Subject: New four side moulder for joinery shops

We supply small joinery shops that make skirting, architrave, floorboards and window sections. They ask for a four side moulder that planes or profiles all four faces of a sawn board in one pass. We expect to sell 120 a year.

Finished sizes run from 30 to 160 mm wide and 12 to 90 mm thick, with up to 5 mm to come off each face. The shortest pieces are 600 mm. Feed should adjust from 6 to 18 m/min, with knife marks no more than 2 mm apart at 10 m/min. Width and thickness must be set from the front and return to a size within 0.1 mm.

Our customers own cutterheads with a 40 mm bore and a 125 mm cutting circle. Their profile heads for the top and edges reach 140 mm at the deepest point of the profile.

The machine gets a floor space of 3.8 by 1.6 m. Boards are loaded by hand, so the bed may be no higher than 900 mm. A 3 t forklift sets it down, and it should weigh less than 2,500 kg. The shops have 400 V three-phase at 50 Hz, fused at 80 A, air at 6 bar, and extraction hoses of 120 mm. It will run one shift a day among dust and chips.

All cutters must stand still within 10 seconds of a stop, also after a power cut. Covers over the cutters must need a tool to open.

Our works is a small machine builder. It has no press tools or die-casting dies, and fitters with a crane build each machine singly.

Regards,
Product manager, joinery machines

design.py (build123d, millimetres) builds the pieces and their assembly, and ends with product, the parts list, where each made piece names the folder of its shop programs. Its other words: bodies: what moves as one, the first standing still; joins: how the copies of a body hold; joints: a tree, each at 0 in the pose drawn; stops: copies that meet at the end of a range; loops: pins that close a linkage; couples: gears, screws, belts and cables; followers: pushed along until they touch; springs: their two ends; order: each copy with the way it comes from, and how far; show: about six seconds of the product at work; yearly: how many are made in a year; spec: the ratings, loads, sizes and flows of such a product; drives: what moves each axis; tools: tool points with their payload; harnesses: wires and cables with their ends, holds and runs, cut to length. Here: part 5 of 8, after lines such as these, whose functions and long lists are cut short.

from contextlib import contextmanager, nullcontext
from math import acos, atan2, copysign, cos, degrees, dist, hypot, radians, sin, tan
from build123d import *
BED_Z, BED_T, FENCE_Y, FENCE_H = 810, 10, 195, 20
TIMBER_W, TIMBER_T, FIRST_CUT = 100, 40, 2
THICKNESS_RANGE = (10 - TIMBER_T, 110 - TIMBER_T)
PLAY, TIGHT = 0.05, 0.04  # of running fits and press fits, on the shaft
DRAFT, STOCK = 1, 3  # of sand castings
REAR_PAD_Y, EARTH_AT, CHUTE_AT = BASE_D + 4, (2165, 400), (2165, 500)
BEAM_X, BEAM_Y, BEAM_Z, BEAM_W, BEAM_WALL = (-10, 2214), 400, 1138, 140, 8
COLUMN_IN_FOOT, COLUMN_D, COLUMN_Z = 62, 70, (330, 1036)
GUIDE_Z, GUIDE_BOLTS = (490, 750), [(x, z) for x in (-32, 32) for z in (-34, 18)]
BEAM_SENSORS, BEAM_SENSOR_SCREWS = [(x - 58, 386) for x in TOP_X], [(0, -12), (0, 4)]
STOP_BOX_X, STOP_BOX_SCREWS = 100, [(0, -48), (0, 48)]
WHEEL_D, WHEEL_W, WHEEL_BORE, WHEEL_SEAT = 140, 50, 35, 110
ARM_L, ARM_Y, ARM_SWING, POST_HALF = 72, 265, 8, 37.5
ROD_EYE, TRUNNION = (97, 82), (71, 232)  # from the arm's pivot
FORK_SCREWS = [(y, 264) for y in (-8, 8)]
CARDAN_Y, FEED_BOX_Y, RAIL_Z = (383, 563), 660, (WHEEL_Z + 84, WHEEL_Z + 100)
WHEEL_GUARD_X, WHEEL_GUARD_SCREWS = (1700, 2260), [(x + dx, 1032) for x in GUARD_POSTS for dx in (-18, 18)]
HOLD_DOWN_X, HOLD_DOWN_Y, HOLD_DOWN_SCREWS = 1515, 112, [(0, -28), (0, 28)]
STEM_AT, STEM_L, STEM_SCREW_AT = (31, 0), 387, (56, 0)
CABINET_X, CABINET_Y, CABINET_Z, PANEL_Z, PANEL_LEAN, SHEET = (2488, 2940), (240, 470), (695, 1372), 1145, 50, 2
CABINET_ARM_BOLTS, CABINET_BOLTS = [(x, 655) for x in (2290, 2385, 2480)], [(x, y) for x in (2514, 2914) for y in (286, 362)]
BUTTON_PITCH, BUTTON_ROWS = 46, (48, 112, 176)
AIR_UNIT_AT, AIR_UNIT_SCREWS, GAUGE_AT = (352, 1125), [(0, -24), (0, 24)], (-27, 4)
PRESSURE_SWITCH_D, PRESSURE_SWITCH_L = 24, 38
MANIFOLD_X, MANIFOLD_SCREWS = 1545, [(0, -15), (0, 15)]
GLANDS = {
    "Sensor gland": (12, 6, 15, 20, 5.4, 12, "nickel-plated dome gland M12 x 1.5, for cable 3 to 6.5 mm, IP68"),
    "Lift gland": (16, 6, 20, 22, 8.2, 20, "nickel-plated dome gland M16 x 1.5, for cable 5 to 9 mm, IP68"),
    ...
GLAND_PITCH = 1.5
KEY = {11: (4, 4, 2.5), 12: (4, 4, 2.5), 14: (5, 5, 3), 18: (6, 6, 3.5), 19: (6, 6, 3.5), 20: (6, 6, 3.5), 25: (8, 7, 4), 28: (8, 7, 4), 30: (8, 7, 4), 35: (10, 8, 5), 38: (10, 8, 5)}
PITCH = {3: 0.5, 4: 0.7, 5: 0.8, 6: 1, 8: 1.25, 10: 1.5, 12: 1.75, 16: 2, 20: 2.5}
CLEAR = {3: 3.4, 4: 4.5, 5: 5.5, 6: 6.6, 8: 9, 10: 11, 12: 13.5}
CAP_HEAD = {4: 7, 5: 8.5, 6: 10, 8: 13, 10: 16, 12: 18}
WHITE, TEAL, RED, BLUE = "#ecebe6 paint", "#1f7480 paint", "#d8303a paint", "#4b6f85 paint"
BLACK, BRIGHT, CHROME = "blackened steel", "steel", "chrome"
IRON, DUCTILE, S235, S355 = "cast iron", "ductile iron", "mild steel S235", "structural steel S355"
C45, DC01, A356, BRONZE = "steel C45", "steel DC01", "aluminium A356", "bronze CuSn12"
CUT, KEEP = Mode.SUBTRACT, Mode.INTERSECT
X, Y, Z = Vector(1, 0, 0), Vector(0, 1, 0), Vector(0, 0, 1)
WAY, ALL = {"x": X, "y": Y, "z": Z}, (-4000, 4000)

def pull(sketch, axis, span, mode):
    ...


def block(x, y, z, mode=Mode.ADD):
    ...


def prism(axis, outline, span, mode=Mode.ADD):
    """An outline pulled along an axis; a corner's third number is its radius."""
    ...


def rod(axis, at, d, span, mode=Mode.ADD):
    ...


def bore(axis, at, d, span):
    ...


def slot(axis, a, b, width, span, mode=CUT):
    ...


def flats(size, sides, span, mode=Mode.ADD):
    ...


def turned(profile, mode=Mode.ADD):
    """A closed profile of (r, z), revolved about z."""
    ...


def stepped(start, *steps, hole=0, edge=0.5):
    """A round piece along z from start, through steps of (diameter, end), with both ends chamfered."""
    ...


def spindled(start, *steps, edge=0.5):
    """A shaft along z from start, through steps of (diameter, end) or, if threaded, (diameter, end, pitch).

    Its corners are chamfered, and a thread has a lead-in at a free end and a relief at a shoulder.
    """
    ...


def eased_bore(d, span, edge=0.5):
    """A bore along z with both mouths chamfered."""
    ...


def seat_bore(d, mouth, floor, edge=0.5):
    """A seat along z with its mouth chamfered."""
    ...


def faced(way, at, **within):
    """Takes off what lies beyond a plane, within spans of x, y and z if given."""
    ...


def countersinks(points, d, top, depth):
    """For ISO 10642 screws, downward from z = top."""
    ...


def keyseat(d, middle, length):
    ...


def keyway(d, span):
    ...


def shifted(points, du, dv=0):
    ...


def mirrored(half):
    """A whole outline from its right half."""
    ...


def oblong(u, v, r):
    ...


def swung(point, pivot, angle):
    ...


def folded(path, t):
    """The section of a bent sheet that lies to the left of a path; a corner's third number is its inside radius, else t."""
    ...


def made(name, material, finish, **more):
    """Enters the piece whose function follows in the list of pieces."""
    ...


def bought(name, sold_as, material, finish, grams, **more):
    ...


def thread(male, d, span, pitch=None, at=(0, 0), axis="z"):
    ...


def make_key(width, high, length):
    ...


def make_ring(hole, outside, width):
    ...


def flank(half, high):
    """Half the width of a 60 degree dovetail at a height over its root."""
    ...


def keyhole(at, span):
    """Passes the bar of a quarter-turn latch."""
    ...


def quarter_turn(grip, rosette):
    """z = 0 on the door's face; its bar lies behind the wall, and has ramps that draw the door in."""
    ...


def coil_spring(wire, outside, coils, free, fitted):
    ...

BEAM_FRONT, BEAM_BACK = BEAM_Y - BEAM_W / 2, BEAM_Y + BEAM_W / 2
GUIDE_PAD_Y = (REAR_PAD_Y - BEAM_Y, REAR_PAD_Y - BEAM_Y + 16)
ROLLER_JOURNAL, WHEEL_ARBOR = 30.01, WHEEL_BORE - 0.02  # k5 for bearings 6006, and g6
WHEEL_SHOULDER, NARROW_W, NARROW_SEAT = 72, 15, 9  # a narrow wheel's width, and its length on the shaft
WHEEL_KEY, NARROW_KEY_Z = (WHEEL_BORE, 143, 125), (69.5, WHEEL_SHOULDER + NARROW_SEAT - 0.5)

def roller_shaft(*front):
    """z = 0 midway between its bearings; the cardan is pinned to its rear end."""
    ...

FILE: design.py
@made("Short roller shaft", C45, BRIGHT)
def make_short_roller_shaft():
    start, end = NARROW_KEY_Z
    with BuildPart() as shaft:
        roller_shaft((WHEEL_ARBOR, end))
        keyseat(WHEEL_BORE, end, 2 * (end - start))  # runs out at the end
        bore("z", (0, 0), 8, (end - 23.5, end + 0.5))
    return shaft.part


@bought("Narrow wheel key", "key with one round end DIN 6885 AB, 10x8x11", C45, BRIGHT, 6)
def make_narrow_wheel_key():
    (start, end), (width, high, deep) = NARROW_KEY_Z, KEY[WHEEL_BORE]
    with BuildPart() as key:
        with Locations((WHEEL_BORE / 2 - deep, 0, end)):
            add(make_key(width, high, 2 * (end - start)))
        faced(Z, end)
    return key.part


WHEEL_HUB_L, WHEEL_WEB, TYRE_SEAT = WHEEL_W + 2.5, (24, 36), 56
WHEEL_TEETH, TOOTH_MODULE, TOOTH_ANGLE, TOOTH_THINNING = 68, 2, 25, 0.6


def wheel_casting(rim, inside):
    """Dished on both sides."""
    (under, over), low, high = WHEEL_WEB, -STOCK, WHEEL_W + STOCK
    with BuildPart() as casting:
        turned([(0, low), (28, low), (30, under, 3), (inside - 2, under, 3), (inside, low), (rim + 2, low), (rim + STOCK, sum(WHEEL_WEB) / 2), (rim + 2, high),
                (inside, high), (inside - 2, over, 3), (30, over, 3), (28, WHEEL_HUB_L + STOCK), (0, WHEEL_HUB_L + STOCK)])
    return casting.part


def wheel_body(rim, inside):
    add(wheel_casting(rim, inside))
    turned([(0, 0), (rim, 0), (rim, WHEEL_W), (40, WHEEL_W), (40, WHEEL_HUB_L), (0, WHEEL_HUB_L)], KEEP)
    eased_bore(WHEEL_BORE, (0, WHEEL_HUB_L))
    keyway(WHEEL_BORE, (0, WHEEL_HUB_L))


def wheel_teeth(width):
    """Hobbed, and nearly pointed."""
    pitch, steep = WHEEL_TEETH * TOOTH_MODULE / 2, radians(TOOTH_ANGLE)

    def flank(r):
        roll = acos(pitch * cos(steep) / r)
        return swung((0, r), (0, 0), degrees(tan(steep) - steep - tan(roll) + roll - TOOTH_THINNING / 2 / pitch) - 90 / WHEEL_TEETH)

    with BuildSketch() as gaps:
        with PolarLocations(0, WHEEL_TEETH):
            Polygon(*mirrored([flank(pitch - 1.25 * TOOTH_MODULE), flank(WHEEL_D / 2 + 0.1)]), align=None)
    pull(gaps, "z", (0, width), CUT)


@made("Wheel hub", A356, "aluminium")
def make_wheel_hub():
    with BuildPart() as hub:
        wheel_body(TYRE_SEAT, TYRE_SEAT - 5)
    return hub.part


@made("Tyre", "rubber PU", "#4a4547 rubber")
def make_tyre():
    with BuildPart() as tyre:
        turned([(TYRE_SEAT, 0), (WHEEL_D / 2, 0, 3), (WHEEL_D / 2, WHEEL_W - 1, 3), (TYRE_SEAT, WHEEL_W - 1)])
    return tyre.part


@made("Toothed wheel", DUCTILE, "dark steel")
def make_toothed_wheel():
    with BuildPart() as wheel:
        wheel_body(WHEEL_D / 2, WHEEL_D / 2 - 12)
        wheel_teeth(WHEEL_W)
    return wheel.part


@made("Narrow wheel", C45, "dark steel")
def make_narrow_wheel():
    """Runs between the fence and the left head"""
    with BuildPart() as wheel:
        add(make_ring(WHEEL_BORE, WHEEL_D, NARROW_W))
        wheel_teeth(NARROW_W)
        seat_bore(52, NARROW_W, NARROW_SEAT)
        keyway(WHEEL_BORE, (0, NARROW_W))
    return wheel.part


def wheel_spacer(d, length):
    with BuildPart() as spacer:
        stepped(0, (d, length))
        eased_bore(WHEEL_BORE, (0, length))
        keyway(WHEEL_BORE, (0, length))
    return spacer.part


@made("Wheel spacer", C45, BLACK)
def make_wheel_spacer():
    """Takes the outer wheel's place over the side roller"""
    return wheel_spacer(52, WHEEL_HUB_L)


@made("Inner wheel spacer", C45, BLACK)
def make_inner_wheel_spacer():
    """For narrow timber it goes outside, and the wheels run next to the fence"""
    return wheel_spacer(48, WHEEL_SEAT - WHEEL_SHOULDER)


@made("Wheel washer", C45, BRIGHT)
def make_wheel_washer():
    with BuildPart() as washer:
        stepped(0, (48, 6), hole=20.5)
    return washer.part


@made("Sunk wheel washer", C45, BRIGHT)
def make_sunk_wheel_washer():
    with BuildPart() as washer:
        stepped(0, (48, 6))
        countersinks([(0, 0)], 8, 6, 6)
    return washer.part


CARDAN, CARDAN_L = "telescopic cardan shaft 38, bores 20, with boot", CARDAN_Y[1] - CARDAN_Y[0]


def cardan_fork():
    """Its ears lie on x, about the joint's centre."""
    for s in (-1, 1):
        prism("x", mirrored([(8, -8, 7), (8, 21)]), sorted((s * 11, s * 17)))
    rod("z", (0, 0), 38, (20, 32))
    bore("x", (0, 0), 8.1, (-20, 20))


@bought("Cardan yoke", CARDAN, "steel", BLACK, 260)
def make_cardan_yoke():
    with BuildPart() as yoke:
        cardan_fork()
        rod("z", (0, 0), 38, (20, 50))
        bore("z", (0, 0), 20, (20, 50))
        bore("y", (0, 35), 6, (-20, 20))
    return yoke.part


@bought("Cardan cross", CARDAN, "steel", BRIGHT, 50)
def make_cardan_cross():
    with BuildPart() as cross:
        block((-10.9, 10.9), (-10.9, 10.9), (-6, 6))
        rod("x", (0, 0), 8, (-17, 17))
        rod("y", (0, 0), 8, (-17, 17))
    return cross.part


@bought("Cardan sleeve", CARDAN, "steel", "black rubber", 520)
def make_cardan_sleeve():
    folds = [(r, z) for k in range(5) for r, z in ((28, 13 * k - 30), (35, 13 * k - 23.5))]
    with BuildPart() as sleeve:
        cardan_fork()
        rod("z", (0, 0), 32, (32, 110))
        turned([(25, -30), *folds, (28, 36), (15, 52), (15, 46), (25, 34)])  # boot
        flats(18.1, 6, (40, 110), CUT)
    return sleeve.part


@bought("Cardan spline", CARDAN, "steel", BLACK, 330)
def make_cardan_spline():
    with BuildPart() as spline:
        cardan_fork()
        flats(18, 6, (32, CARDAN_L - 50))
    return spline.part


CYLINDER = "air cylinder 40 x 15, through rod with stop nut, trunnion and clevis"
CYLINDER_L = dist(ROD_EYE, TRUNNION)
STROKE = CYLINDER_L - dist(swung(ROD_EYE, (0, 0), ARM_SWING), TRUNNION)


@bought("Cylinder body", CYLINDER, "aluminium", "black paint", 300, threads=[thread(False, 6, (s * 26, s * 17), axis="y") for s in (-1, 1)] + [thread(False, 9.73, (26, 19), 0.907, axis="x")])
def make_cylinder_body():
    """Origin on its trunnions."""
    with BuildPart() as body:
        stepped(-104, (52, -92), (44, -12), (52, 10), edge=1.5)
        bore("z", (0, 0), 12.1, (-104, -80))
        bore("z", (0, 0), 40, (-80, -62 + STROKE))
        bore("z", (0, 0), 10.1, (-80, 10))
        bore("x", (0, 0), 9.73, (12, 26))  # G1/8 port
        bore("z", (15, 0), 4, (-62, 0))
        bore("z", (15, 0), 3, (-104, -80))  # vent
        for s in (-1, 1):
            bore("y", (0, 0), 6, sorted((s * 17, s * 26)))
    return body.part


@bought("Cylinder tube", CYLINDER, "aluminium", "aluminium", 120)
def make_cylinder_tube():
    return make_ring(44, 53, 80)


@bought("Cylinder rod", CYLINDER, "steel", CHROME, 300, threads=[thread(True, 10, (10, 130))])
def make_cylinder_rod():
    eye = -CYLINDER_L
    with BuildPart() as bar:
        stepped(eye + 20, (12, -76), (39.9, -62), (10, 130))
        prism("y", shifted(mirrored([(10, -11, 9), (10, 24, 3)]), 0, eye), (-12, 12))
        block((-12, 12), (-6.1, 6.1), (eye - 12, eye + 15), CUT)
        bore("y", (0, eye), 10 + PLAY, (-12, 12))
    return bar.part


ELBOW_MOUTH = (20, 0, 17)


def push_in_elbow(d, tube):
    reach, _, level = ELBOW_MOUTH
    with BuildPart() as elbow:
        stepped(-6, (d, 0), (tube + 7, level + 7))
        flats(round(d) + 3, 6, (0, 5))
        rod("x", (0, level), tube + 5, (0, reach))
        bore("x", (0, level), tube - 0.1, (6, reach))
        bore("x", (0, level), tube - 2, (0, reach))
        bore("z", (0, 0), tube - 1, (-6, level + 4))
    return elbow.part


@bought("Air elbow", "swivel L fitting G1/8 for 6 mm tube, 10 bar", "brass", "black plastic", 12, threads=[thread(True, 9.73, (0, -6), 0.907)])
def make_air_elbow():
    return push_in_elbow(9.73, 6)


@made("Cylinder fork", S235, BLACK)
def make_cylinder_fork():
    x, z = TRUNNION
    with BuildPart() as fork:
        prism("z", folded([(x + 14, 31.5), (POST_HALF, 31.5), (POST_HALF, -31.5), (x + 14, -31.5)], 5), (z - 13, z + 42))
        prism("y", [(x + 14, z + 6), (x + 14, z + 42), (POST_HALF + 14, z + 42)], (-32, 32), CUT)
        bore("y", TRUNNION, CAP_HEAD[6] + 0.2, (-32, 32))
        bore("x", FORK_SCREWS, CLEAR[6], (POST_HALF, POST_HALF + 5))
    return fork.part

@made("Wheel guard", DC01, WHITE)
def make_wheel_guard():
    x0, x1 = WHEEL_GUARD_X
    back = ARM_Y - 50
    with BuildPart() as guard:
        prism("x", folded([(back, 1002), (back, 1044), (0, 1044, 18), (-14, 874)], SHEET), WHEEL_GUARD_X)
        prism("y", [(x0, 1018), (x0, 870), (x0 + 34, 870)], (-20, 10), CUT)
        bore("y", WHEEL_GUARD_SCREWS, CLEAR[6], (back - SHEET, back))
    return guard.part


@made("Wheel guard lip", DC01, WHITE)
def make_wheel_guard_lip():
    with BuildPart() as lip:
        prism("x", [(ARM_Y - 52, 1014), (ARM_Y - 52, 1042, 3), (2.5, 1042, 19), (0, 1014)], (0, SHEET))
    return lip.part


@made("Wheel guard rib", DC01, WHITE)
def make_wheel_guard_rib():
    """Braces the guard between its screws"""
    with BuildPart() as rib:
        prism("x", [(ARM_Y - 52, 1003), (ARM_Y - 52, 1042, 3), (22, 1042), (22, 1028, 6)], (-SHEET / 2, SHEET / 2))
    return rib.part


HOLD_DOWN_KEY, HOLD_DOWN_HALF = (30, 192, 100), 26  # the block slides along the key


@made("Hold-down bar", C45, BLACK)
def make_hold_down_bar():
    """Its x points up."""
    with BuildPart() as bar:
        spindled(0, (76, 12), (30 - PLAY, BEAM_FRONT - HOLD_DOWN_Y + 32))
        bore("z", [(z, x) for x, z in HOLD_DOWN_SCREWS], CLEAR[8], (0, 12))
        keyseat(*HOLD_DOWN_KEY)
    return bar.part


@made("Hold-down block", C45, BLACK, threads=[thread(False, 10, (-HOLD_DOWN_HALF, HOLD_DOWN_HALF), at=STEM_SCREW_AT)])
def make_hold_down_block():
    span, (width, high, deep) = (-HOLD_DOWN_HALF, HOLD_DOWN_HALF), KEY[30]
    with BuildPart() as clamp:
        prism("y", oblong((-24, 68), span, 4), (-20, 20))
        bore("y", (0, 0), 30, (-20, 20))
        block((-width / 2, width / 2), (-20, 20), (0, 15 + high - deep + 0.3), CUT)  # keyway
        bore("z", STEM_AT, 22, span)
        bore("z", STEM_SCREW_AT, 10, span)
        bore("x", (0, 0), 8, (-24, 0))
        bore("y", STEM_AT, 8, (-20, 0))
    return clamp.part


HOLD_DOWN_Z, HOLD_DOWN_GIVE, DISC_T, STEM_NECK = BED_Z + TIMBER_T + 28, 12, 8, 11
BLADE_HALF, BLADE_Z, STEM_BORE, STEM_BORE_Z, STEM_PIN_Z = 4, (-14, 32), 14, (49, 195), 66
STEM_SPRING = (1.8, 12, 16, 70, 56)  # wire, outside, coils, free and fitted length: 88 N
STEM_SPRING_Z = STEM_BORE_Z[1] - STEM_SPRING[-1]


@made("Hold-down stem", C45, BLACK)
def make_hold_down_stem():
    """Origin on its roller's axle. It hangs by its neck on the screw's disc."""
    with BuildPart() as stem:
        stepped(STEM_BORE_Z[0], (22 - PLAY, STEM_L - 0.1), (STEM_NECK, STEM_L + DISC_T), (22 - PLAY, STEM_L + DISC_T + 5))
        bore("z", (0, 0), STEM_BORE, STEM_BORE_Z)
        slot("y", (0, STEM_PIN_Z), (0, STEM_PIN_Z + HOLD_DOWN_GIVE), 4.1, (-11, 11))
    return stem.part


@made("Hold-down spring", "spring steel", BLACK)
def make_hold_down_spring():
    return coil_spring(*STEM_SPRING)


@made("Hold-down plunger", BRONZE, "bronze")
def make_hold_down_plunger():
    """A spring in the stem presses it, with its roller, on the rough timber"""
    with BuildPart() as plunger:
        spindled(BLADE_Z[0], (22, BLADE_Z[1] + 4), (STEM_BORE - 2 * PLAY, STEM_SPRING_Z))
        for side in (-1, 1):
            faced(Y * side, BLADE_HALF * side, z=BLADE_Z)
        bore("y", (0, 0), 12, (-11, 11))
        bore("y", (0, STEM_PIN_Z), 4, (-11, 11))
    return plunger.part


@made("Hold-down screw", C45, BRIGHT, threads=[thread(True, 10, (-HOLD_DOWN_HALF, HOLD_DOWN_Z + STEM_L - BEAM_Z - 3))])
def make_hold_down_screw():
    """Its disc sets the stem's height."""
    top = HOLD_DOWN_Z + STEM_L - BEAM_Z
    with BuildPart() as screw:
        spindled(-HOLD_DOWN_HALF, (10, top, PITCH[10]), (38, top + DISC_T))
    return screw.part


# ---------------------------------------------------------------- Cabinet

CABINET_W, CABINET_MID, CABINET_LIP = CABINET_X[1] - CABINET_X[0], sum(CABINET_X) / 2, 18
PANEL = Plane((0, CABINET_Y[0], PANEL_Z), x_dir=(1, 0, 0), z_dir=(0, PANEL_Z - CABINET_Z[1], PANEL_LEAN))
BUTTON_X = [BUTTON_PITCH * (k - 4) for k in range(9)]
# Each kind of operator: the block that holds it from behind, and its places
BUTTONS = {
    "Red button": ("Break contact", [(x, BUTTON_ROWS[0]) for x in BUTTON_X[:7]]),  # five spindles, feed, control off
    "Grey button": ("Make contact", [(x, BUTTON_ROWS[0]) for x in BUTTON_X[7:]]),  # beam down, beam up
    "Green button": ("Make contact", [(x, BUTTON_ROWS[1]) for x in BUTTON_X[:8]] + [(120, BUTTON_ROWS[2])]),  # five spindles, feed, control on, jog, inverter reset
    "Speed knob": ("Potentiometer", [(BUTTON_X[8], BUTTON_ROWS[1])]),
    "White lamp": ("Lamp block", [(4, BUTTON_ROWS[2])]),
    "Yellow button": ("Make contact", [(62, BUTTON_ROWS[2])]),  # jog back
    "Emergency stop": ("Stop contact", [(BUTTON_X[8], BUTTON_ROWS[2])]),
}
METERS = {"Voltmeter": (-166, BUTTON_ROWS[2]), "Feed meter": (-84, BUTTON_ROWS[2])}
BEHIND_PANEL = 44  # to the terminals of blocks and meters
PANEL_SCREWS = [(x, y) for x in (-208, 208) for y in (18, 212)]
CABINET_DOOR_D, CABINET_DOOR_HALF = 15, CABINET_W / 2 - 0.5
CABINET_HINGE, CABINET_HINGE_Z, CABINET_LATCH = (CABINET_W / 2 + 6, CABINET_Y[1] + 6), (790, 1220), (CABINET_LIP + 5 - CABINET_W / 2, 1030)
FAN_AT, OUTLET_AT, FAN_CUT, FAN_DEPTH = (-10, 850), (-10, 1255), 124, 60
SHELL_STUD, DOOR_STUD = (110, 440), (150, 850)
MAIN_SWITCH_AT, MAIN_SWITCH_H, MAIN_SWITCH_D = (412, 890), 80, 70
SUPPLY_ENTRY = (CABINET_W / 2 - SHEET - MAIN_SWITCH_D / 2, MAIN_SWITCH_AT[0])
SIDE_ENTRIES = {"Conduit gland": (400, 738), "Feed gland": (390, 845), "Earth gland": (290, 722), "Beam gland": (430, 795)}
DEVICE_HOLE, METER_CUTOUT, CLINCH_HOLE = 22.5, 68.4, 6.4  # 22 hole, cutout for a 72 meter, clinch nut M5


@made("Cabinet shell", DC01, WHITE)
def make_cabinet_shell():
    (front, back), (low, top) = CABINET_Y, CABINET_Z
    with BuildPart() as shell:
        wrapper = [(back, top - CABINET_LIP), (back, top), (front + PANEL_LEAN, top), (front, PANEL_Z), (front, low), (back, low), (back, low + CABINET_LIP)]
        prism("x", folded(wrapper, SHEET), (SHEET - CABINET_W / 2, CABINET_W / 2 - SHEET))
        with BuildSketch(PANEL):
            with Locations(*[p for _, row in BUTTONS.values() for p in row]):
                Circle(DEVICE_HOLE / 2)
            with Locations(*METERS.values()):
                Rectangle(METER_CUTOUT, METER_CUTOUT)
            with Locations(*PANEL_SCREWS):
                Circle(3.3 / 2)
        extrude(amount=-SHEET, mode=CUT)
        bore("z", shifted(CABINET_BOLTS, -CABINET_MID), CLEAR[8], (low, low + SHEET))
        bore("z", SUPPLY_ENTRY, GLANDS["Supply gland"][0] + 0.5, (low, low + SHEET))
    return shell.part


def cabinet_side(inward):
    """Its outer face is x = 0; the door's seal lies on its lip."""
    (front, back), (low, top) = CABINET_Y, CABINET_Z
    wall, relief, lip = sorted((0, inward * SHEET)), back - 3 * SHEET, (low + CABINET_LIP + 0.5, top - CABINET_LIP - 0.5)
    prism("x", [(back, top, 4), (front + PANEL_LEAN, top, 4), (front, PANEL_Z), (front, low, 4), (back, low, 4)], wall)
    block(wall, (relief, back), (lip[0] - SHEET, lip[1] + SHEET), CUT)
    prism("z", folded([(inward * CABINET_LIP, back), (0, back), (0, relief - 1)][::inward], SHEET), lip)
    return wall


@made("Cabinet left side", DC01, WHITE)
def make_cabinet_left_side():
    with BuildPart() as side:
        wall = cabinet_side(1)
        bore("x", shifted(AIR_UNIT_SCREWS, *AIR_UNIT_AT), CLINCH_HOLE, wall)
        bore("x", shifted([GAUGE_AT], *AIR_UNIT_AT), PRESSURE_SWITCH_D + 0.2, wall)
        for name, at in SIDE_ENTRIES.items():
            bore("x", at, GLANDS[name][0] + 0.5, wall)
    return side.part


@made("Cabinet right side", DC01, WHITE)
def make_cabinet_right_side():
    y, z = MAIN_SWITCH_AT
    with BuildPart() as side:
        wall = cabinet_side(-1)
        bore("x", MAIN_SWITCH_AT, DEVICE_HOLE, wall)
        block(wall, (y - 1.6, y + 1.6), (z, z + 13), CUT)
    return side.part


@made("Cabinet door", DC01, WHITE)
def make_cabinet_door():
    """A pan with four folded edges; y = 0 on the cabinet's lips"""
    (low, top), half, face, corner = CABINET_Z, CABINET_DOOR_HALF, CABINET_DOOR_D, 2 * SHEET + 1
    with BuildPart() as door:
        prism("z", folded([(half, 1), (half, face), (-half, face), (-half, 1)], SHEET), (low + corner, top - corner))
        prism("x", folded([(1, low), (face, low), (face, top), (1, top)], SHEET), (corner - half, half - corner))
        keyhole(CABINET_LATCH, (face - SHEET, face))
        for at in (FAN_AT, OUTLET_AT):
            prism("y", shifted(oblong(*[(-FAN_CUT / 2, FAN_CUT / 2)] * 2, 1), *at), (face - SHEET, face), CUT)
    return door.part


@bought("Door seal", "self-adhesive hollow EPDM sealing strip 10 x 16, 2.2 m", "EPDM rubber", "black rubber", 120)
def make_door_seal():
    """Its back is y = 0"""
    (low, top), half = CABINET_Z, CABINET_W / 2
    with BuildPart() as seal:
        for inset, mode in ((6, Mode.ADD), (16, CUT)):
            prism("y", oblong((inset - half, half - inset), (low + inset, top - inset), 20 - inset), (-16, 0), mode)
    return seal.part


@bought("Cabinet latch", "quarter-turn latch with knob, spring detent and gasket, grip 17", "steel", "black plastic", 55)
def make_cabinet_latch():
    return quarter_turn(CABINET_DOOR_D + SHEET + PLAY, 28)


@bought("Hinge pin half", "weld-on lift-off hinge 12 x 60, stop at 90 degrees", "steel", WHITE, 45)
def make_hinge_pin_half():
    with BuildPart() as half:
        stepped(0, (12, 30), (6, 55))
        block((-6, -3), (-26, 0), (0, 30))
        block((3, 14), (-3, 0), (0, 29.9))
        block((CABINET_DOOR_D - 6, 14), (-3, 25), (0, 29.9))  # stop
    return half.part


@bought("Hinge eye half", "weld-on lift-off hinge 12 x 60, stop at 90 degrees", "steel", WHITE, 35)
def make_hinge_eye_half():
    with BuildPart() as half:
        stepped(30, (12, 60))
        block((-6.5, -3), (0, 8), (30.5, 60))
        bore("z", (0, 0), 6.1, (30, 56))
    return half.part


@made("Panel", "aluminium 5052-H32", "#6f8fdc paint")
def make_panel():
    """It lies flat here, and slopes on the cabinet."""
    with BuildPart() as panel:
        prism("z", oblong((9 - CABINET_W / 2, CABINET_W / 2 - 9), (5, 225), 3), (0, 1))
        bore("z", [p for _, row in BUTTONS.values() for p in row], DEVICE_HOLE, (0, 1))
        with Locations(*METERS.values()):
            Box(METER_CUTOUT, METER_CUTOUT, 2, mode=CUT)
        bore("z", PANEL_SCREWS, CLEAR[4], (0, 1))
    return panel.part


CABINET_ARM = {"w": 120, "h": 80, "wall": 8, "r": 12}


@made("Cabinet arm", S235, WHITE)
def make_cabinet_arm():
    """Carries the cabinet from the base's rear wall"""
    wide, high, wall, r = CABINET_ARM.values()
    y, z, span = (REAR_PAD_Y, REAR_PAD_Y + wide), (CABINET_Z[0] - high, CABINET_Z[0]), (2260, CABINET_X[1] - 10)
    with BuildPart() as arm:
        prism("x", oblong(y, z, r), span)
        prism("x", oblong((y[0] + wall, y[1] - wall), (z[0] + wall, z[1] - wall), r - wall), span, CUT)
        bore("y", CABINET_ARM_BOLTS, CLEAR[10], (y[0], y[0] + wall))
        bore("y", CABINET_ARM_BOLTS, 18, (y[0] + wall, y[1]))
        bore("z", CABINET_BOLTS, 8, (z[1] - wall, z[1]))
    return arm.part


def make_operator(d, high):
    """The head of a 22 device."""
    with BuildPart() as device:
        stepped(-16, (22, 0), (29, 8), edge=1)
        stepped(0, (16, max(high - 14, 1)), (d, high), edge=d / 10)
    return device.part


def make_contact_block():
    """With the threaded collar that draws its head to the panel"""
    deep = BEHIND_PANEL - SHEET
    with BuildPart() as contacts:
        rod("z", (0, 0), 29, (0, 16))
        prism("z", oblong((-15, 15), (-18, 18), 2), (16, deep))
        bore("z", (0, 0), 22, (0, 15))
        for x in (-5, 5):
            block((x - 0.3, x + 0.3), (-18, 18), (deep - 1, deep), CUT)
    return contacts.part


for _name, _sold_as, _colour in (
    ("Red button", "push button head 22 mm, flush, red", "#d9506a"), ("Grey button", "push button head 22 mm, flush, grey", "grey"),
    ("Green button", "push button head 22 mm, flush, green", "#2a9a86"), ("Yellow button", "push button head 22 mm, raised, yellow", "#d8cf9a"),
    ("White lamp", "pilot lamp head 22 mm, white", "white"), ("Speed knob", "potentiometer head 22 mm with knob", "black"),
    ("Emergency stop", "emergency stop head 22 mm, 40 mm mushroom, turn to release", "red"),
):
    bought(_name, _sold_as, "PA6", f"{_colour} plastic", 18, threads=[thread(True, 22, (-1, -15), 1.5)])

for _name, _sold_as in (
    ("Make contact", "contact block 1 NO, 240 V 3 A"), ("Break contact", "contact block 1 NC, 240 V 3 A"), ("Stop contact", "contact block 2 NC, forced opening, 240 V 3 A"),
    ("Lamp block", "LED block 24 V 18 mA"), ("Potentiometer", "potentiometer block 10k"),
):
    bought(_name, f"{_sold_as}, with collar M22", "PA6 V0", "black plastic", 28, threads=[thread(False, 22, (0, 15), 1.5)])

for _name, _sold_as in (("Voltmeter", "moving-iron voltmeter 72 x 72, 500 V"), ("Feed meter", "moving-coil meter 72 x 72, 10 V, scaled in m/min")):
    bought(_name, f"{_sold_as}, with ratchet stirrup", "ABS V0", "#e6cde0 plastic", 150)
    bought(f"{_name} stirrup", f"{_sold_as}, with ratchet stirrup", "PA6 V0", "black plastic", 15)


def make_panel_meter():
    with BuildPart() as meter:
        prism("z", oblong((-36, 36), (-36, 36), 2), (0, 5))
        block((-33.7, 33.7), (-33.7, 33.7), (-45, 0))
        block((-30, 30), (-16, 30), (4, 5), CUT)
    return meter.part


def make_meter_stirrup():
    with BuildPart() as stirrup:
        block((-36.2, 36.2), (-18, 18), (-46.5, -1 - SHEET))
        block((-33.7, 33.7), (-18, 18), (-45, 0), CUT)
    return stirrup.part


def filter_grille():
    """z = 0 on the door's face; two sprung tongues catch behind the door."""
    frame, room = FAN_CUT / 2 - 0.2, FAN_CUT / 2 - 2
    prism("z", oblong((-74, 74), (-74, 74), 6), (0, 10))
    prism("z", oblong((-frame, frame), (-frame, frame), 2), (-24, 0))
    block((-room, room), (-room, room), (-22, 5), CUT)
    bore("z", (0, 0), 112, (-24, -22))
    for k in range(-5, 6):
        prism("x", [(10 * k - 1, 5), (10 * k + 4, 5), (10 * k, 10), (10 * k - 5, 10)], (-56, 56), CUT)  # louvres
    for s in (-1, 1):
        prism("y", [(s * frame, -SHEET - 0.1), (s * (frame + 0.8), -SHEET - 0.1), (s * frame, -SHEET - 5)], (-8, 8))
        for y, z in (((-9, -8), (-20, 0)), ((8, 9), (-20, 0)), ((-9, 9), (-1, 0))):
            block((s * room, s * FAN_CUT), y, z, CUT)


@bought("Filter fan", "cabinet filter fan, cut-out 124, 55 m3/h, 24 V 5 W", "ABS V0", "light grey plastic", 420)
def make_filter_fan():
    with BuildPart() as fan:
        filter_grille()
        prism("z", oblong((-59.5, 59.5), (-59.5, 59.5), 6), (-FAN_DEPTH, -24))
        bore("z", (0, 0), 112, (-FAN_DEPTH, -24))
        rod("z", (0, 0), 50, (-FAN_DEPTH, -28))
        with Locations((0, 0, 2 - FAN_DEPTH)), PolarLocations(40, 4):
            Box(36, 6, 4)  # struts
        with Locations((0, 0, 18 - FAN_DEPTH)), PolarLocations(38, 7):
            Box(30, 22, 1.5, rotation=(40, 0, 0))  # blades
    return fan.part


@bought("Outlet filter", "cabinet outlet filter, cut-out 124", "ABS V0", "light grey plastic", 160)
def make_outlet_filter():
    with BuildPart() as outlet:
        filter_grille()
    return outlet.part


# ---------------------------------------------------------------- Switchgear
# On the gear plate, x counts from the cabinet's middle, y from the plate's face and z from the floor.

GEAR_PLATE_HALF, GEAR_PLATE_Z, GEAR_PLATE_T, GEAR_BOSS_H = 205, (722, 1140), 4, 14
GEAR_Y = CABINET_Y[0] + SHEET + GEAR_BOSS_H + GEAR_PLATE_T
GEAR_PLATE_SCREWS = [(x, z) for x in (-194, 194) for z in (GEAR_PLATE_Z[0] + 10, GEAR_PLATE_Z[1] - 10)]
INVERTER_AT, INVERTER_H = (-134, 1028), 160
INVERTER_HOLES = [(-63, 86), (63, -86)]
WIRE_DUCT_X, WIRE_DUCT_Z = -48, (925, 1105)
WIRE_DUCT_SCREWS = [(WIRE_DUCT_X, WIRE_DUCT_Z[0] + 25), (WIRE_DUCT_X, WIRE_DUCT_Z[1] - 25)]
EARTH_BAR_Z, EARTH_BAR_W, EARTH_WAYS = 762, 12, [22.5 * k - 138.5 for k in range(15)]
EARTH_BAR_SCREWS = [(EARTH_WAYS[0] - 14, EARTH_BAR_Z), (EARTH_WAYS[-1] + 14, EARTH_BAR_Z)]
RAIL_FACE, RAIL_H, END_STOP_W = 5.5, 7.5, 6
# What sits on the rails: width, height, depth, height of the front, depth of the shoulders, terminals a side, grams, name as sold
SWITCHGEAR = {
    "Motor breaker": (45, 90, 75, 45, 50, 3, 300, "motor protection breaker 3-pole 10-16 A, with front auxiliary 1 NO"),
    "Contactor": (45, 85, 97, 51, 68, 3, 290, "contactor 3-pole 25 A, coil 24 V DC, 2 NO auxiliaries"),
    "Lift starter": (90, 85, 97, 51, 68, 3, 620, "reversing starter 3-pole 6 A, interlocked, coils 24 V DC, overload relay 1-1.6 A"),
    "Feed breaker": (54, 85, 68, 45, 44, 3, 310, "circuit breaker 3-pole C16 400 V"),
    "Control breaker": (36, 85, 68, 45, 44, 2, 210, "circuit breaker 2-pole C2 400 V"),
    "Control supply": (40, 90, 100, 60, 90, 2, 330, "rail power supply, 400 V to 24 V 2.5 A 60 W"),
    "Safety relay": (45, 90, 115, 60, 95, 8, 260, "safety relay 24 V, three two-channel inputs, 2 NO"),
    "Terminal row": (75, 50, 42, 22, 36, 16, 110, "row of 16 rail terminals 1.5 mm2 17 A"),
}
# Each rail: its piece, its height, where its row begins, and the row
RAILS = (
    ("Long DIN rail", 822, -191, ["Terminal row", "Lift starter", *5 * ["Contactor"]]),
    ("Short DIN rail", 940, -26, 5 * ["Motor breaker"]),
    ("Short DIN rail", 1080, -26, ["Safety relay", "Control supply", "Control breaker", "Feed breaker"]),
)
RAIL_SPANS = {"Long DIN rail": (-200, GEAR_PLATE_HALF), "Short DIN rail": (-33, GEAR_PLATE_HALF)}
RAIL_SCREWS = [(x, z) for name, z, _, _ in RAILS for x in (RAIL_SPANS[name][0] + 30, RAIL_SPANS[name][1] - 30)]

for _name, (*_, _grams, _sold_as) in SWITCHGEAR.items():
    bought(_name, _sold_as, "PA6-GF30 V0", "yellow plastic" if _name == "Safety relay" else "light grey plastic", _grams)

for _name, (_from, _to) in RAIL_SPANS.items():
    bought(_name, f"DIN rail 35 x 7.5, {_to - _from} long", "steel", "zinc steel", round(0.33 * (_to - _from)))


@made("Gear plate", "galvanised steel DX51D", "zinc steel")
def make_gear_plate():
    thick = (-GEAR_PLATE_T, 0)
    with BuildPart() as plate:
        prism("y", oblong((-GEAR_PLATE_HALF, GEAR_PLATE_HALF), GEAR_PLATE_Z, 4), thick)
        bore("y", GEAR_PLATE_SCREWS, CLEAR[6], thick)
        bore("y", RAIL_SCREWS + WIRE_DUCT_SCREWS + EARTH_BAR_SCREWS + [BUSBAR_SCREW] + shifted(INVERTER_HOLES, *INVERTER_AT), 4, thick)
    return plate.part


@made("Gear plate boss", S235, WHITE)
def make_gear_plate_boss():
    with BuildPart() as boss:
        stepped(0, (20, GEAR_BOSS_H), hole=6)
    return boss.part


def make_din_rail(name):
    left, right = RAIL_SPANS[name]
    with BuildPart() as rail:
        prism("x", [(v, u) for u, v in mirrored([(13.5, 0), (13.5, RAIL_H - 1), (17.5, RAIL_H - 1), (17.5, RAIL_H), (12.5, RAIL_H), (12.5, 1)])], (left, right))
        bore("y", [(left + 30, 0), (right - 30, 0)], CLEAR[4], (0, 1))
    return rail.part


def rail_seat(span):
    """Lips that take the flanges of a 35 x 7.5 rail."""
    block(span, (-16, 16), (0, RAIL_FACE), CUT)
    block(span, (-17.6, 17.6), (RAIL_FACE - 1.2, RAIL_FACE), CUT)


@bought("Rail end stop", "screwless end clip for a 35 mm rail", "PA6", "grey plastic", 7)
def make_rail_end_stop():
    span = (-END_STOP_W / 2, END_STOP_W / 2)
    with BuildPart() as stop:
        prism("x", mirrored([(23, 0), (23, 18), (12, 26)]), span)
        rail_seat(span)
    return stop.part


def terminal_level(name):
    return RAIL_FACE + round(0.55 * SWITCHGEAR[name][4])


def terminal_pitch(name):
    return min(round((SWITCHGEAR[name][0] - 3) / SWITCHGEAR[name][5], 1), 17)


def spaced(count, pitch):
    return [pitch * (k - (count - 1) / 2) for k in range(count)]


def make_switchgear(name):
    """It stands on z = 0 over a rail that runs along x."""
    width, high, deep, nose, shoulder, ways = SWITCHGEAR[name][:6]
    along_rail, poles, mouth, front = (-width / 2, width / 2), spaced(ways, terminal_pitch(name)), min(terminal_pitch(name) - 1.5, 6), deep + RAIL_FACE
    with BuildPart() as device:
        block(along_rail, (-high / 2, high / 2), (0, shoulder + RAIL_FACE))
        block((0.5 - width / 2, width / 2 - 0.5), (-nose / 2, nose / 2), (0, front))
        rail_seat(along_rail)
        for s in (-1, 1):
            bore("y", [(x, terminal_level(name)) for x in poles], mouth, sorted((s * high / 2, s * (high / 2 - 10))))
            bore("z", [(x, s * (high / 2 - 7)) for x in poles], mouth, (shoulder, shoulder + RAIL_FACE))  # clamp screws
            if name in ("Contactor", "Lift starter") and s < 0:
                bore("y", [(x, front - 12) for x in spaced(6, 6)], 4, (-nose / 2, 8 - nose / 2))  # coil and auxiliaries
        if name == "Motor breaker":
            rod("z", (0, 0), 26, (front, front + 3))
            block((-3, 3), (-13, 13), (front, front + 10))  # knob
            bore("y", [(x, front - 12) for x in spaced(2, 6)], 4, (nose / 2 - 8, nose / 2))  # auxiliary
        elif "breaker" in name:
            block((4 - width / 2, width / 2 - 4), (-10, -3), (front, front + 9))  # toggle
        else:
            block((8 - width / 2, width / 2 - 8), (-5, 5), (front - 1, front), CUT)  # window
    return device.part


BUSBAR_FEEDER = (90, 20, 30)  # along the row, up from the breakers and out from their terminals, to its mouths
BUSBAR_AT = Vector(RAILS[1][2] + 2.5 * SWITCHGEAR["Motor breaker"][0], RAIL_H - RAIL_FACE + terminal_level("Motor breaker"), RAILS[1][1] + SWITCHGEAR["Motor breaker"][1] / 2)
BUSBAR_LUG_Z = 38
BUSBAR_SCREW = (BUSBAR_AT.X + BUSBAR_FEEDER[0], BUSBAR_AT.Z + BUSBAR_LUG_Z)


@bought("Busbar", "three-phase comb busbar for 5 motor breakers, with feeder terminal 25 mm2 80 A", "copper in PA6 V0", "dark grey plastic", 190)
def make_busbar():
    """Its pins point down into the breakers' terminals."""
    (x, z, y), width = BUSBAR_FEEDER, SWITCHGEAR["Motor breaker"][0]
    with BuildPart() as comb:
        block((-110, 110), (-7, 7), (0, 10))
        block((x - 22, x + 22), (-BUSBAR_AT.Y, y), (0, z + 12))
        prism("y", oblong((x - 7, x + 7), (z, BUSBAR_LUG_Z + 6), 3), (-BUSBAR_AT.Y, 4 - BUSBAR_AT.Y))
        bore("y", (x, BUSBAR_LUG_Z), CLEAR[4], (-BUSBAR_AT.Y, 0))
        rod("z", [(middle + pole, 0) for middle in spaced(5, width) for pole in spaced(3, terminal_pitch("Motor breaker"))], 6, (-9, 0))
        bore("y", [(x + pole, z) for pole in spaced(3, 14)], 8, (y - 12, y))
        bore("x", [(pole, z) for pole in spaced(3, 8)], 5, (x - 22, x - 14))
    return comb.part


@bought("Inverter", "feed inverter 4 kW, 400 V, 9.5 A, with safe torque off", "ABS V0", "dark grey plastic", 2300)
def make_inverter():
    with BuildPart() as inverter:
        block((-70, 70), (0, 4), (-92, 92))
        prism("y", oblong((-70, 70), (-INVERTER_H / 2, INVERTER_H / 2), 4), (0, 158))
        with Locations(*[(x, 20, 0) for x in spaced(13, 9)]):
            Box(6, 30, INVERTER_H, mode=CUT)  # between the fins of its heat sink
        block((-30, 30), (156, 158), (0, 65), CUT)  # keypad
        bore("y", INVERTER_HOLES, 5, (0, 4))
    return inverter.part


@bought("Wire duct", "slotted wiring duct 25 x 80, 180 long", "PVC", "grey plastic", 60)
def make_wire_duct():
    low, top = WIRE_DUCT_Z
    with BuildPart() as duct:
        prism("z", mirrored([(12.5, 0), (12.5, 80), (6, 80), (6, 78.5), (11, 78.5), (11, 2)]), WIRE_DUCT_Z)
        with Locations(*[(0, 45, (low + top) / 2 + z) for z in spaced(14, 12.5)]):
            Box(25, 60, 5, mode=CUT)
        block((0, 13), (15, 75), (985, 1022), CUT)  # broken out for a branch
        bore("y", shifted(WIRE_DUCT_SCREWS, -WIRE_DUCT_X), CLEAR[4], (0, 2))
    return duct.part


@bought("Earth bar", "brass earth bar 12 x 12, 15 ways to 25 mm2", "brass", "brass", 340)
def make_earth_bar():
    half = EARTH_BAR_W / 2
    with BuildPart() as bar:
        block((EARTH_BAR_SCREWS[0][0] - 7, EARTH_BAR_SCREWS[1][0] + 7), (0, EARTH_BAR_W), (-half, half))
        rod("y", [(x, 0) for x in EARTH_WAYS], 7, (EARTH_BAR_W, EARTH_BAR_W + 4))  # clamp screws
        bore("z", [(x, half) for x in EARTH_WAYS], 8, (-half, half))
        bore("y", shifted(EARTH_BAR_SCREWS, 0, -EARTH_BAR_Z), CLEAR[4], (0, EARTH_BAR_W))
    return bar.part


MAIN_SWITCH = "main switch 3-pole 80 A 400 V with overcurrent trip, lockable red knob, centre fixing 22"


@bought("Main switch", MAIN_SWITCH, "PA6-GF30 V0", "dark grey plastic", 420, threads=[thread(False, 22, (-SHEET, -16), 1.5)])
def make_main_switch():
    """z = 0 on the wall's outer face, y is up."""
    with BuildPart() as body:
        prism("z", oblong((-35, 35), (-MAIN_SWITCH_H / 2, MAIN_SWITCH_H / 2), 3), (-SHEET - MAIN_SWITCH_D, -SHEET))
        bore("z", (0, 0), 22, (-18, 0))
        for s in (-1, 1):
            bore("y", [(x, -SHEET - MAIN_SWITCH_D / 2) for x in spaced(3, 20)], 8, sorted((s * MAIN_SWITCH_H / 2, s * 26)))
    return body.part


@bought("Main switch plate", "front plate 64 x 64 for a main switch, yellow, with bush M22", "PA6 V0", "yellow plastic", 35, threads=[thread(True, 22, (-SHEET, -16), 1.5)])
def make_main_switch_plate():
    with BuildPart() as plate:
        prism("z", oblong((-32, 32), (-32, 32), 5), (0, 8))
        stepped(-16, (22, 1))
        block((-1.5, 1.5), (0, 12.8), (0.2 - SHEET, 0))  # nib
        bore("z", (0, 0), 10.2, (-16, 8))
        bore("z", (0, 0), 14.2, (-16, -11.9))
    return plate.part


@bought("Main switch knob", "front plate 64 x 64 for a main switch, yellow, with bush M22", "PA6 V0", "red plastic", 25)
def make_main_switch_knob():
    with BuildPart() as knob:
        stepped(-16, (14, -12), (10, 8.1), (50, 16))
        prism("z", oblong((-6, 6), (-25, 25), 5), (15, 34))
        bore("x", (15, 25), 7, (-6, 6))  # for a padlock
    return knob.part


# ---------------------------------------------------------------- Limit switches of the lift

LIMIT_CAM_Z, LIMIT_CAM_R, LIMIT_CAM_LAND, LIMIT_PRESS = COLUMN_Z[0] + 24, 50, 8, 4
LIMIT_TRIP = LIMIT_CAM_LAND + 5  # here a ramp has pressed the roller 2 mm, and its switch opens
LIMIT_Z = (LIMIT_CAM_Z + THICKNESS_RANGE[0] - LIMIT_TRIP, LIMIT_CAM_Z + THICKNESS_RANGE[1] + LIMIT_TRIP)
LIMIT_FREE, LIMIT_TRAVEL, LIMIT_AXIS, LIMIT_TERMINALS, LIMIT_TAIL = 31, 6, 12.5, 20, 75
LIMIT_X = LIMIT_CAM_R - LIMIT_PRESS + LIMIT_FREE
LIMIT_SCREWS = [(LIMIT_X, z + dz) for z in LIMIT_Z for dz in (-10, 10)]
LIMIT_BRACKET_T = 4
LIMIT_SWITCH = "limit switch 31 wide, roller plunger, 1 NC 1 NO, 240 V 3 A, with gland"


@made("Limit cam", C45, BLACK)
def make_limit_cam():
    """A ring on the outfeed column, with ramps of 30 degrees."""
    ramp = 12
    foot, half = LIMIT_CAM_R - ramp * tan(radians(30)), LIMIT_CAM_LAND + ramp
    with BuildPart() as cam:
        turned([(0, -half), (foot, -half), (LIMIT_CAM_R, -LIMIT_CAM_LAND), (LIMIT_CAM_R, LIMIT_CAM_LAND), (foot, half), (0, half)])
        eased_bore(COLUMN_D, (-half, half))
        bore("y", (0, 0), 6, (0, LIMIT_CAM_R))
    return cam.part


@made("Limit bracket", S235, WHITE)
def make_limit_bracket():
    """Origin on the column's axis, at the floor. It is clamped under two bolts of the lower guide."""
    seat, face, t, low, knee = GUIDE_PAD_Y[1], -LIMIT_AXIS, LIMIT_BRACKET_T, LIMIT_Z[0] - 20, GUIDE_Z[0] - 50
    with BuildPart() as bracket:
        prism("z", folded([(24, seat), (58, seat), (58, face - t), (LIMIT_X + 25, face - t)], t), (low, GUIDE_Z[0] + 34))
        prism("x", [(seat, low), (seat, knee), (seat + 25, knee), (face - 35, low)], ALL, CUT)
        for x, z in GUIDE_BOLTS[2:]:
            slot("y", (0, GUIDE_Z[0] + z), (x, GUIDE_Z[0] + z), CLEAR[10], (seat, seat + t))
        bore("y", LIMIT_SCREWS, 4, (face - t, face))
    return bracket.part


@bought("Limit switch body", LIMIT_SWITCH, "PA6-GF30 V0", "red plastic", 110)
def make_limit_switch_body():
    """Its back lies on z = 0 and its plunger points to +y."""
    with BuildPart() as body:
        prism("z", oblong((-15.5, 15.5), (-55, 12), 2), (0, 30))
        rod("y", (0, LIMIT_AXIS), 20, (-LIMIT_TAIL, -55))
        bore("y", (0, LIMIT_AXIS), GLANDS["Sensor gland"][4], (-LIMIT_TAIL, -50))
        block((-13, 13), (-52, -LIMIT_TERMINALS), (3, 27), CUT)  # terminal room
        bore("y", (0, LIMIT_AXIS), 8.2, (0, 12))
        bore("y", (0, LIMIT_AXIS), 10.2, (-LIMIT_TRAVEL, 3))
        bore("z", [(-10, 0), (10, 0)], 4.3, (0, 30))
    return body.part


@bought("Limit switch plunger", LIMIT_SWITCH, "stainless steel", BRIGHT, 13)
def make_limit_switch_plunger():
    with BuildPart() as plunger:
        rod("y", (0, LIMIT_AXIS), 10, (0, 3))
        rod("y", (0, LIMIT_AXIS), 8, (0, LIMIT_FREE - 5))
        rod("z", (0, LIMIT_FREE - 5.5), 11, (LIMIT_AXIS - 2, LIMIT_AXIS + 2))  # roller
    return plunger.part


# ---------------------------------------------------------------- Switches on the beam

BEAM_SENSOR_W = 26
STOP_BOX_HALF, STOP_BOX_D, STOP_BOX_MOUTH = 40, 60, 60
STOP_BOX_GLANDS = {"beam": (-24, "Beam gland"), "second top": (0, "Sensor gland"), "first top": (24, "Sensor gland")}  # the height of each, and its size


@bought("Beam sensor", "inductive block sensor 26 x 26 x 40, 10 mm, PNP NC, 24 V 400 mA, with cable", "PBT", "white plastic", 50)
def make_beam_sensor():
    """It stops the beam's descent when a top slide's cross wall comes up behind it."""
    half = BEAM_SENSOR_W / 2
    with BuildPart() as sensor:
        prism("z", oblong((-half, half), (-20, 20), 2), (-BEAM_SENSOR_W, 0))
        bore("z", BEAM_SENSOR_SCREWS, CLEAR[4], (-BEAM_SENSOR_W, 0))
        bore("z", BEAM_SENSOR_SCREWS, 8, (-BEAM_SENSOR_W, -18))
    return sensor.part


@bought("Stop box", "emergency stop box 80 x 80 x 60, contacts 2 NC, terminals and three glands", "PC V0", "yellow plastic", 210, threads=[thread(False, 22, (STOP_BOX_D, STOP_BOX_D - 16), 1.5, axis="y")])
def make_stop_box():
    """For the hand at the outfeed. Its back is y = 0"""
    half, level = STOP_BOX_HALF, STOP_BOX_D / 2
    with BuildPart() as box:
        prism("y", oblong((-half, half), (-half, half), 6), (0, STOP_BOX_D))
        slot("y", *STOP_BOX_SCREWS, 12, (0, 4), Mode.ADD)
        bore("y", STOP_BOX_SCREWS, CLEAR[5], (0, 4))
        block((0, half - 3), (3, STOP_BOX_D - 20), (3 - half, half - 3), CUT)  # terminal room
        bore("y", (0, 0), 22, (STOP_BOX_D - 16, STOP_BOX_D))
        for z, gland in STOP_BOX_GLANDS.values():
            rod("x", (level, z), GLANDS[gland][2], (half, STOP_BOX_MOUTH))
            bore("x", (level, z), GLANDS[gland][4], (0, STOP_BOX_MOUTH))
    return box.part


# ---------------------------------------------------------------- Fittings for cables and air

for _name, (_d, _long, *_, _grams, _sold_as) in GLANDS.items():
    bought(_name, _sold_as, "brass", "nickel", _grams, threads=[thread(True, _d, (0, -_long), GLAND_PITCH)])
    bought(f"Gland nut M{_d}", f"gland lock nut M{_d} x 1.5", "brass", "nickel", _d // 3, threads=[thread(False, _d, (0, 4), GLAND_PITCH)])


def make_gland(name):
    """As tightened on its cable"""
    d, long, spanner, high, hole = GLANDS[name][:5]
    with BuildPart() as gland:
        turned([(0, -long), (d / 2, -long), (d / 2, 0.3 * high), (0.48 * spanner, 0.3 * high), (0.48 * spanner, high, 0.1 * spanner), (0, high)])
        flats(spanner, 6, (0, 0.2 * high))
        flats(spanner, 6, (0.3 * high, 0.7 * high))
        bore("z", (0, 0), hole, (0.3 * high, high))
        bore("z", (0, 0), d - 5, (-long, 0.3 * high))
    return gland.part


def make_gland_nut(d):
    with BuildPart() as nut:
        flats(d + (6 if d > 25 else 4), 6, (0, 4))
        bore("z", (0, 0), d, (0, 4))
    return nut.part


def make_clinch_nut(d):
    with BuildPart() as nut:
        stepped(-0.9, (CLINCH_HOLE, 0), (8.7, 2), hole=d, edge=0.1)
    return nut.part


def make_tapping_screw(d, length):
    with BuildPart() as screw:
        turned([(0, -length), (0.3 * d, -length), (d / 2, 0.5 * d - length), (d / 2, 0), (0.95 * d, 0), (0.95 * d, 0.7 * d, 0.45 * d), (0, 0.7 * d)])
        with Locations((0, 0, 0.7 * d)), PolarLocations(0, 2, 0, 180):
            Box(d, 0.2 * d, 0.7 * d, mode=CUT)
    return screw.part


@bought("Earth stud", "earthing weld stud M6 x 14 with contact flange 14", "mild steel", "copper", 4, threads=[thread(True, 6, (1, 14))])
def make_earth_stud():
    with BuildPart() as stud:
        stepped(0, (14, 0.8), (6, 14), edge=0.2)
    return stud.part


TIE_MOUNT_H = 5


def tie_bridge():
    """The cable lies along x, over the bridge"""
    block((-5, 5), (-3, 3), (0, TIE_MOUNT_H))
    block((-2.7, 2.7), (-3, 3), (1.5, TIE_MOUNT_H - 1.3), CUT)


@bought("Tie mount", "self-adhesive cable tie mount 19 x 19", "PA6", "black plastic", 1)
def make_tie_mount():
    with BuildPart() as mount:
        prism("z", oblong((-9.5, 9.5), (-9.5, 9.5), 2), (0, 1.5))
        tie_bridge()
    return mount.part


@bought("Stud tie mount", "screw-in cable tie mount with M6 stud", "PA6", "black plastic", 1, threads=[thread(True, 6, (0, -6))])
def make_stud_tie_mount():
    """For the oil tube, where no adhesive would last."""
    with BuildPart() as mount:
        stepped(-6, (6, 0), (14, 1.5))
        tie_bridge()
    return mount.part


AIR_UNIT, AIR_AXIS, AIR_PORT = "air service unit G1/4, filter-regulator, lubricator, guarded bowls", -30, 47


@bought("Air unit", AIR_UNIT, "aluminium", "dark grey paint", 320, threads=[thread(False, 13.16, (s * AIR_PORT, s * 34), 1.337, at=(AIR_AXIS, 0), axis="y") for s in (-1, 1)]
        + [thread(False, 9.73, (AIR_AXIS + 20, AIR_AXIS + 12), 0.907, GAUGE_AT, "x")])
def make_air_unit():
    """The wall is x = 0; the pipe runs along y."""
    with BuildPart() as unit:
        block((-4, 0), (-7, 7), (-32, 32))
        block((AIR_AXIS - 12, 0), (-7, 7), (-14, 14))
        for y in (-27, 27):
            prism("z", oblong((AIR_AXIS - 20, AIR_AXIS + 20), (y - 20, y + 20), 5), (-20, 20))
        rod("z", (AIR_AXIS, -27), 30, (20, 62))  # regulator knob
        rod("z", (AIR_AXIS, 27), 18, (20, 44))  # drip dome
        rod("x", GAUGE_AT, 42, (-72, -50))  # gauge
        bore("x", GAUGE_AT, 9.73, (AIR_AXIS + 12, AIR_AXIS + 20))  # G1/8 port, the gauge's second
        bore("x", GAUGE_AT, 4, (AIR_AXIS, AIR_AXIS + 12))
        for s in (-1, 1):
            bore("y", (AIR_AXIS, 0), 13.16, sorted((s * 33, s * AIR_PORT)))  # G1/4 port
        bore("y", (AIR_AXIS, 0), 8, (-AIR_PORT, AIR_PORT))
        bore("x", AIR_UNIT_SCREWS, CLEAR[5], (-4, 0))
    return unit.part


@bought("Air unit bowl", AIR_UNIT, "PC", "#e8705a plastic", 40)
def make_air_unit_bowl():
    with BuildPart() as bowl:
        turned([(0, -88), (5, -88), (5, -80), (19, -80, 10), (19, -20), (0, -20)])
    return bowl.part


@bought("Pressure switch", "pressure switch G1/8, closed over 4 bar, 42 V 4 A, with rubber cap", "zinc steel", "black rubber", 70, threads=[thread(True, 9.73, (0, -7), 0.907)])
def make_pressure_switch():
    """Reaches from the regulator through the cabinet's wall"""
    with BuildPart() as switch:
        stepped(-7, (9.73, 7), (PRESSURE_SWITCH_D, PRESSURE_SWITCH_L))
        flats(19, 6, (0, 7))
        bore("z", (0, 0), 4, (-7, 5))
    return switch.part


AIR_VALVE, VALVE_STROKE = "lockable venting slide valve G1/4, with non-return inlet and coupling plug", 8


@bought("Air valve body", AIR_VALVE, "brass", "nickel", 75, threads=[thread(True, 13.16, (0, -8), 1.337)])
def make_air_valve_body():
    """Keeps the air in if the works' line fails, and lets it out for setting"""
    with BuildPart() as valve:
        stepped(-8, (13.16, 0), (14, 40), (10, 52), (12, 55), (10, 60), hole=7)
        for z in (0, 27 + VALVE_STROKE):
            flats(19, 6, (z, z + 5))
        bore("x", (0, 9), 3, (0, 7))  # vent
    return valve.part


@bought("Air valve sleeve", AIR_VALVE, "aluminium", "black paint", 20)
def make_air_valve_sleeve():
    with BuildPart() as sleeve:
        stepped(5, (25, 27), hole=14 + PLAY, edge=1.5)
    return sleeve.part


@bought("Supply elbow", "swivel L fitting G1/4 for 8 mm tube, 10 bar", "brass", "black plastic", 22, threads=[thread(True, 13.16, (0, -6), 1.337)])
def make_supply_elbow():
    return push_in_elbow(13.16, 8)


MANIFOLD_HALF, MANIFOLD_AXIS = 35, 18
# Its sockets, for cylinders 1 to 8 and for the supply: x, z, the way out, the tube
MANIFOLD_PORTS = [*[(-MANIFOLD_HALF, z, -X, 6) for z in spaced(4, 15)], *[(x, MANIFOLD_HALF, Z, 6) for x in (-10, 10)], (MANIFOLD_HALF, 20, X, 6), (MANIFOLD_HALF, 3, X, 6), (MANIFOLD_HALF, -16, X, 8)]


@bought("Air manifold", "push-in manifold block, one 8 mm inlet, eight 6 mm outlets, 10 bar", "aluminium", "aluminium", 310)
def make_air_manifold():
    """Its back is y = 0"""
    with BuildPart() as manifold:
        prism("y", oblong(*[(4 - MANIFOLD_HALF, MANIFOLD_HALF - 4)] * 2, 2), (0, 28))
        for x, z, way, tube in MANIFOLD_PORTS:
            with Locations(Plane((x, MANIFOLD_AXIS, z), z_dir=way)):
                for d, deep, mode in ((tube + 5, 5, Mode.ADD), (tube - 0.1, 14, CUT), (tube - 2, 25, CUT)):
                    Cylinder(d / 2, deep, align=(Align.CENTER, Align.CENTER, Align.MAX), mode=mode)
        block((-13, 13), (MANIFOLD_AXIS - 4, MANIFOLD_AXIS + 4), (-26, 26), CUT)  # gallery
        rod("y", MANIFOLD_SCREWS, 10, (0, 28))
        bore("y", MANIFOLD_SCREWS, CLEAR[5], (0, 28))
    return manifold.part


# ---------------------------------------------------------------- Fitting
# put() notes a copy's place and body; step() notes how copies come in. Both run in the order of assembly.

PLACES, BODIES, ORDER = {}, {"frame": []}, [[]]

JOINS, JOINTS, STOPS, LOOPS, COUPLES, FOLLOWERS, SPRINGS, DRIVES = ([] for _ in range(8))
BLOCKS, MOUNTS = {}, {}  # the block behind each operator; the glands and tie mounts of each line


def triple(v):
    return [round(c, 6) for c in v]


def aim(point, z, x=None):
    """A place whose z points along z."""
    return Plane(point, x_dir=x or (Y if abs(Vector(z).X) > 0.9 else X), z_dir=z).location


def along(place, way=Z):
    return (place * Pos(way)).position - place.position
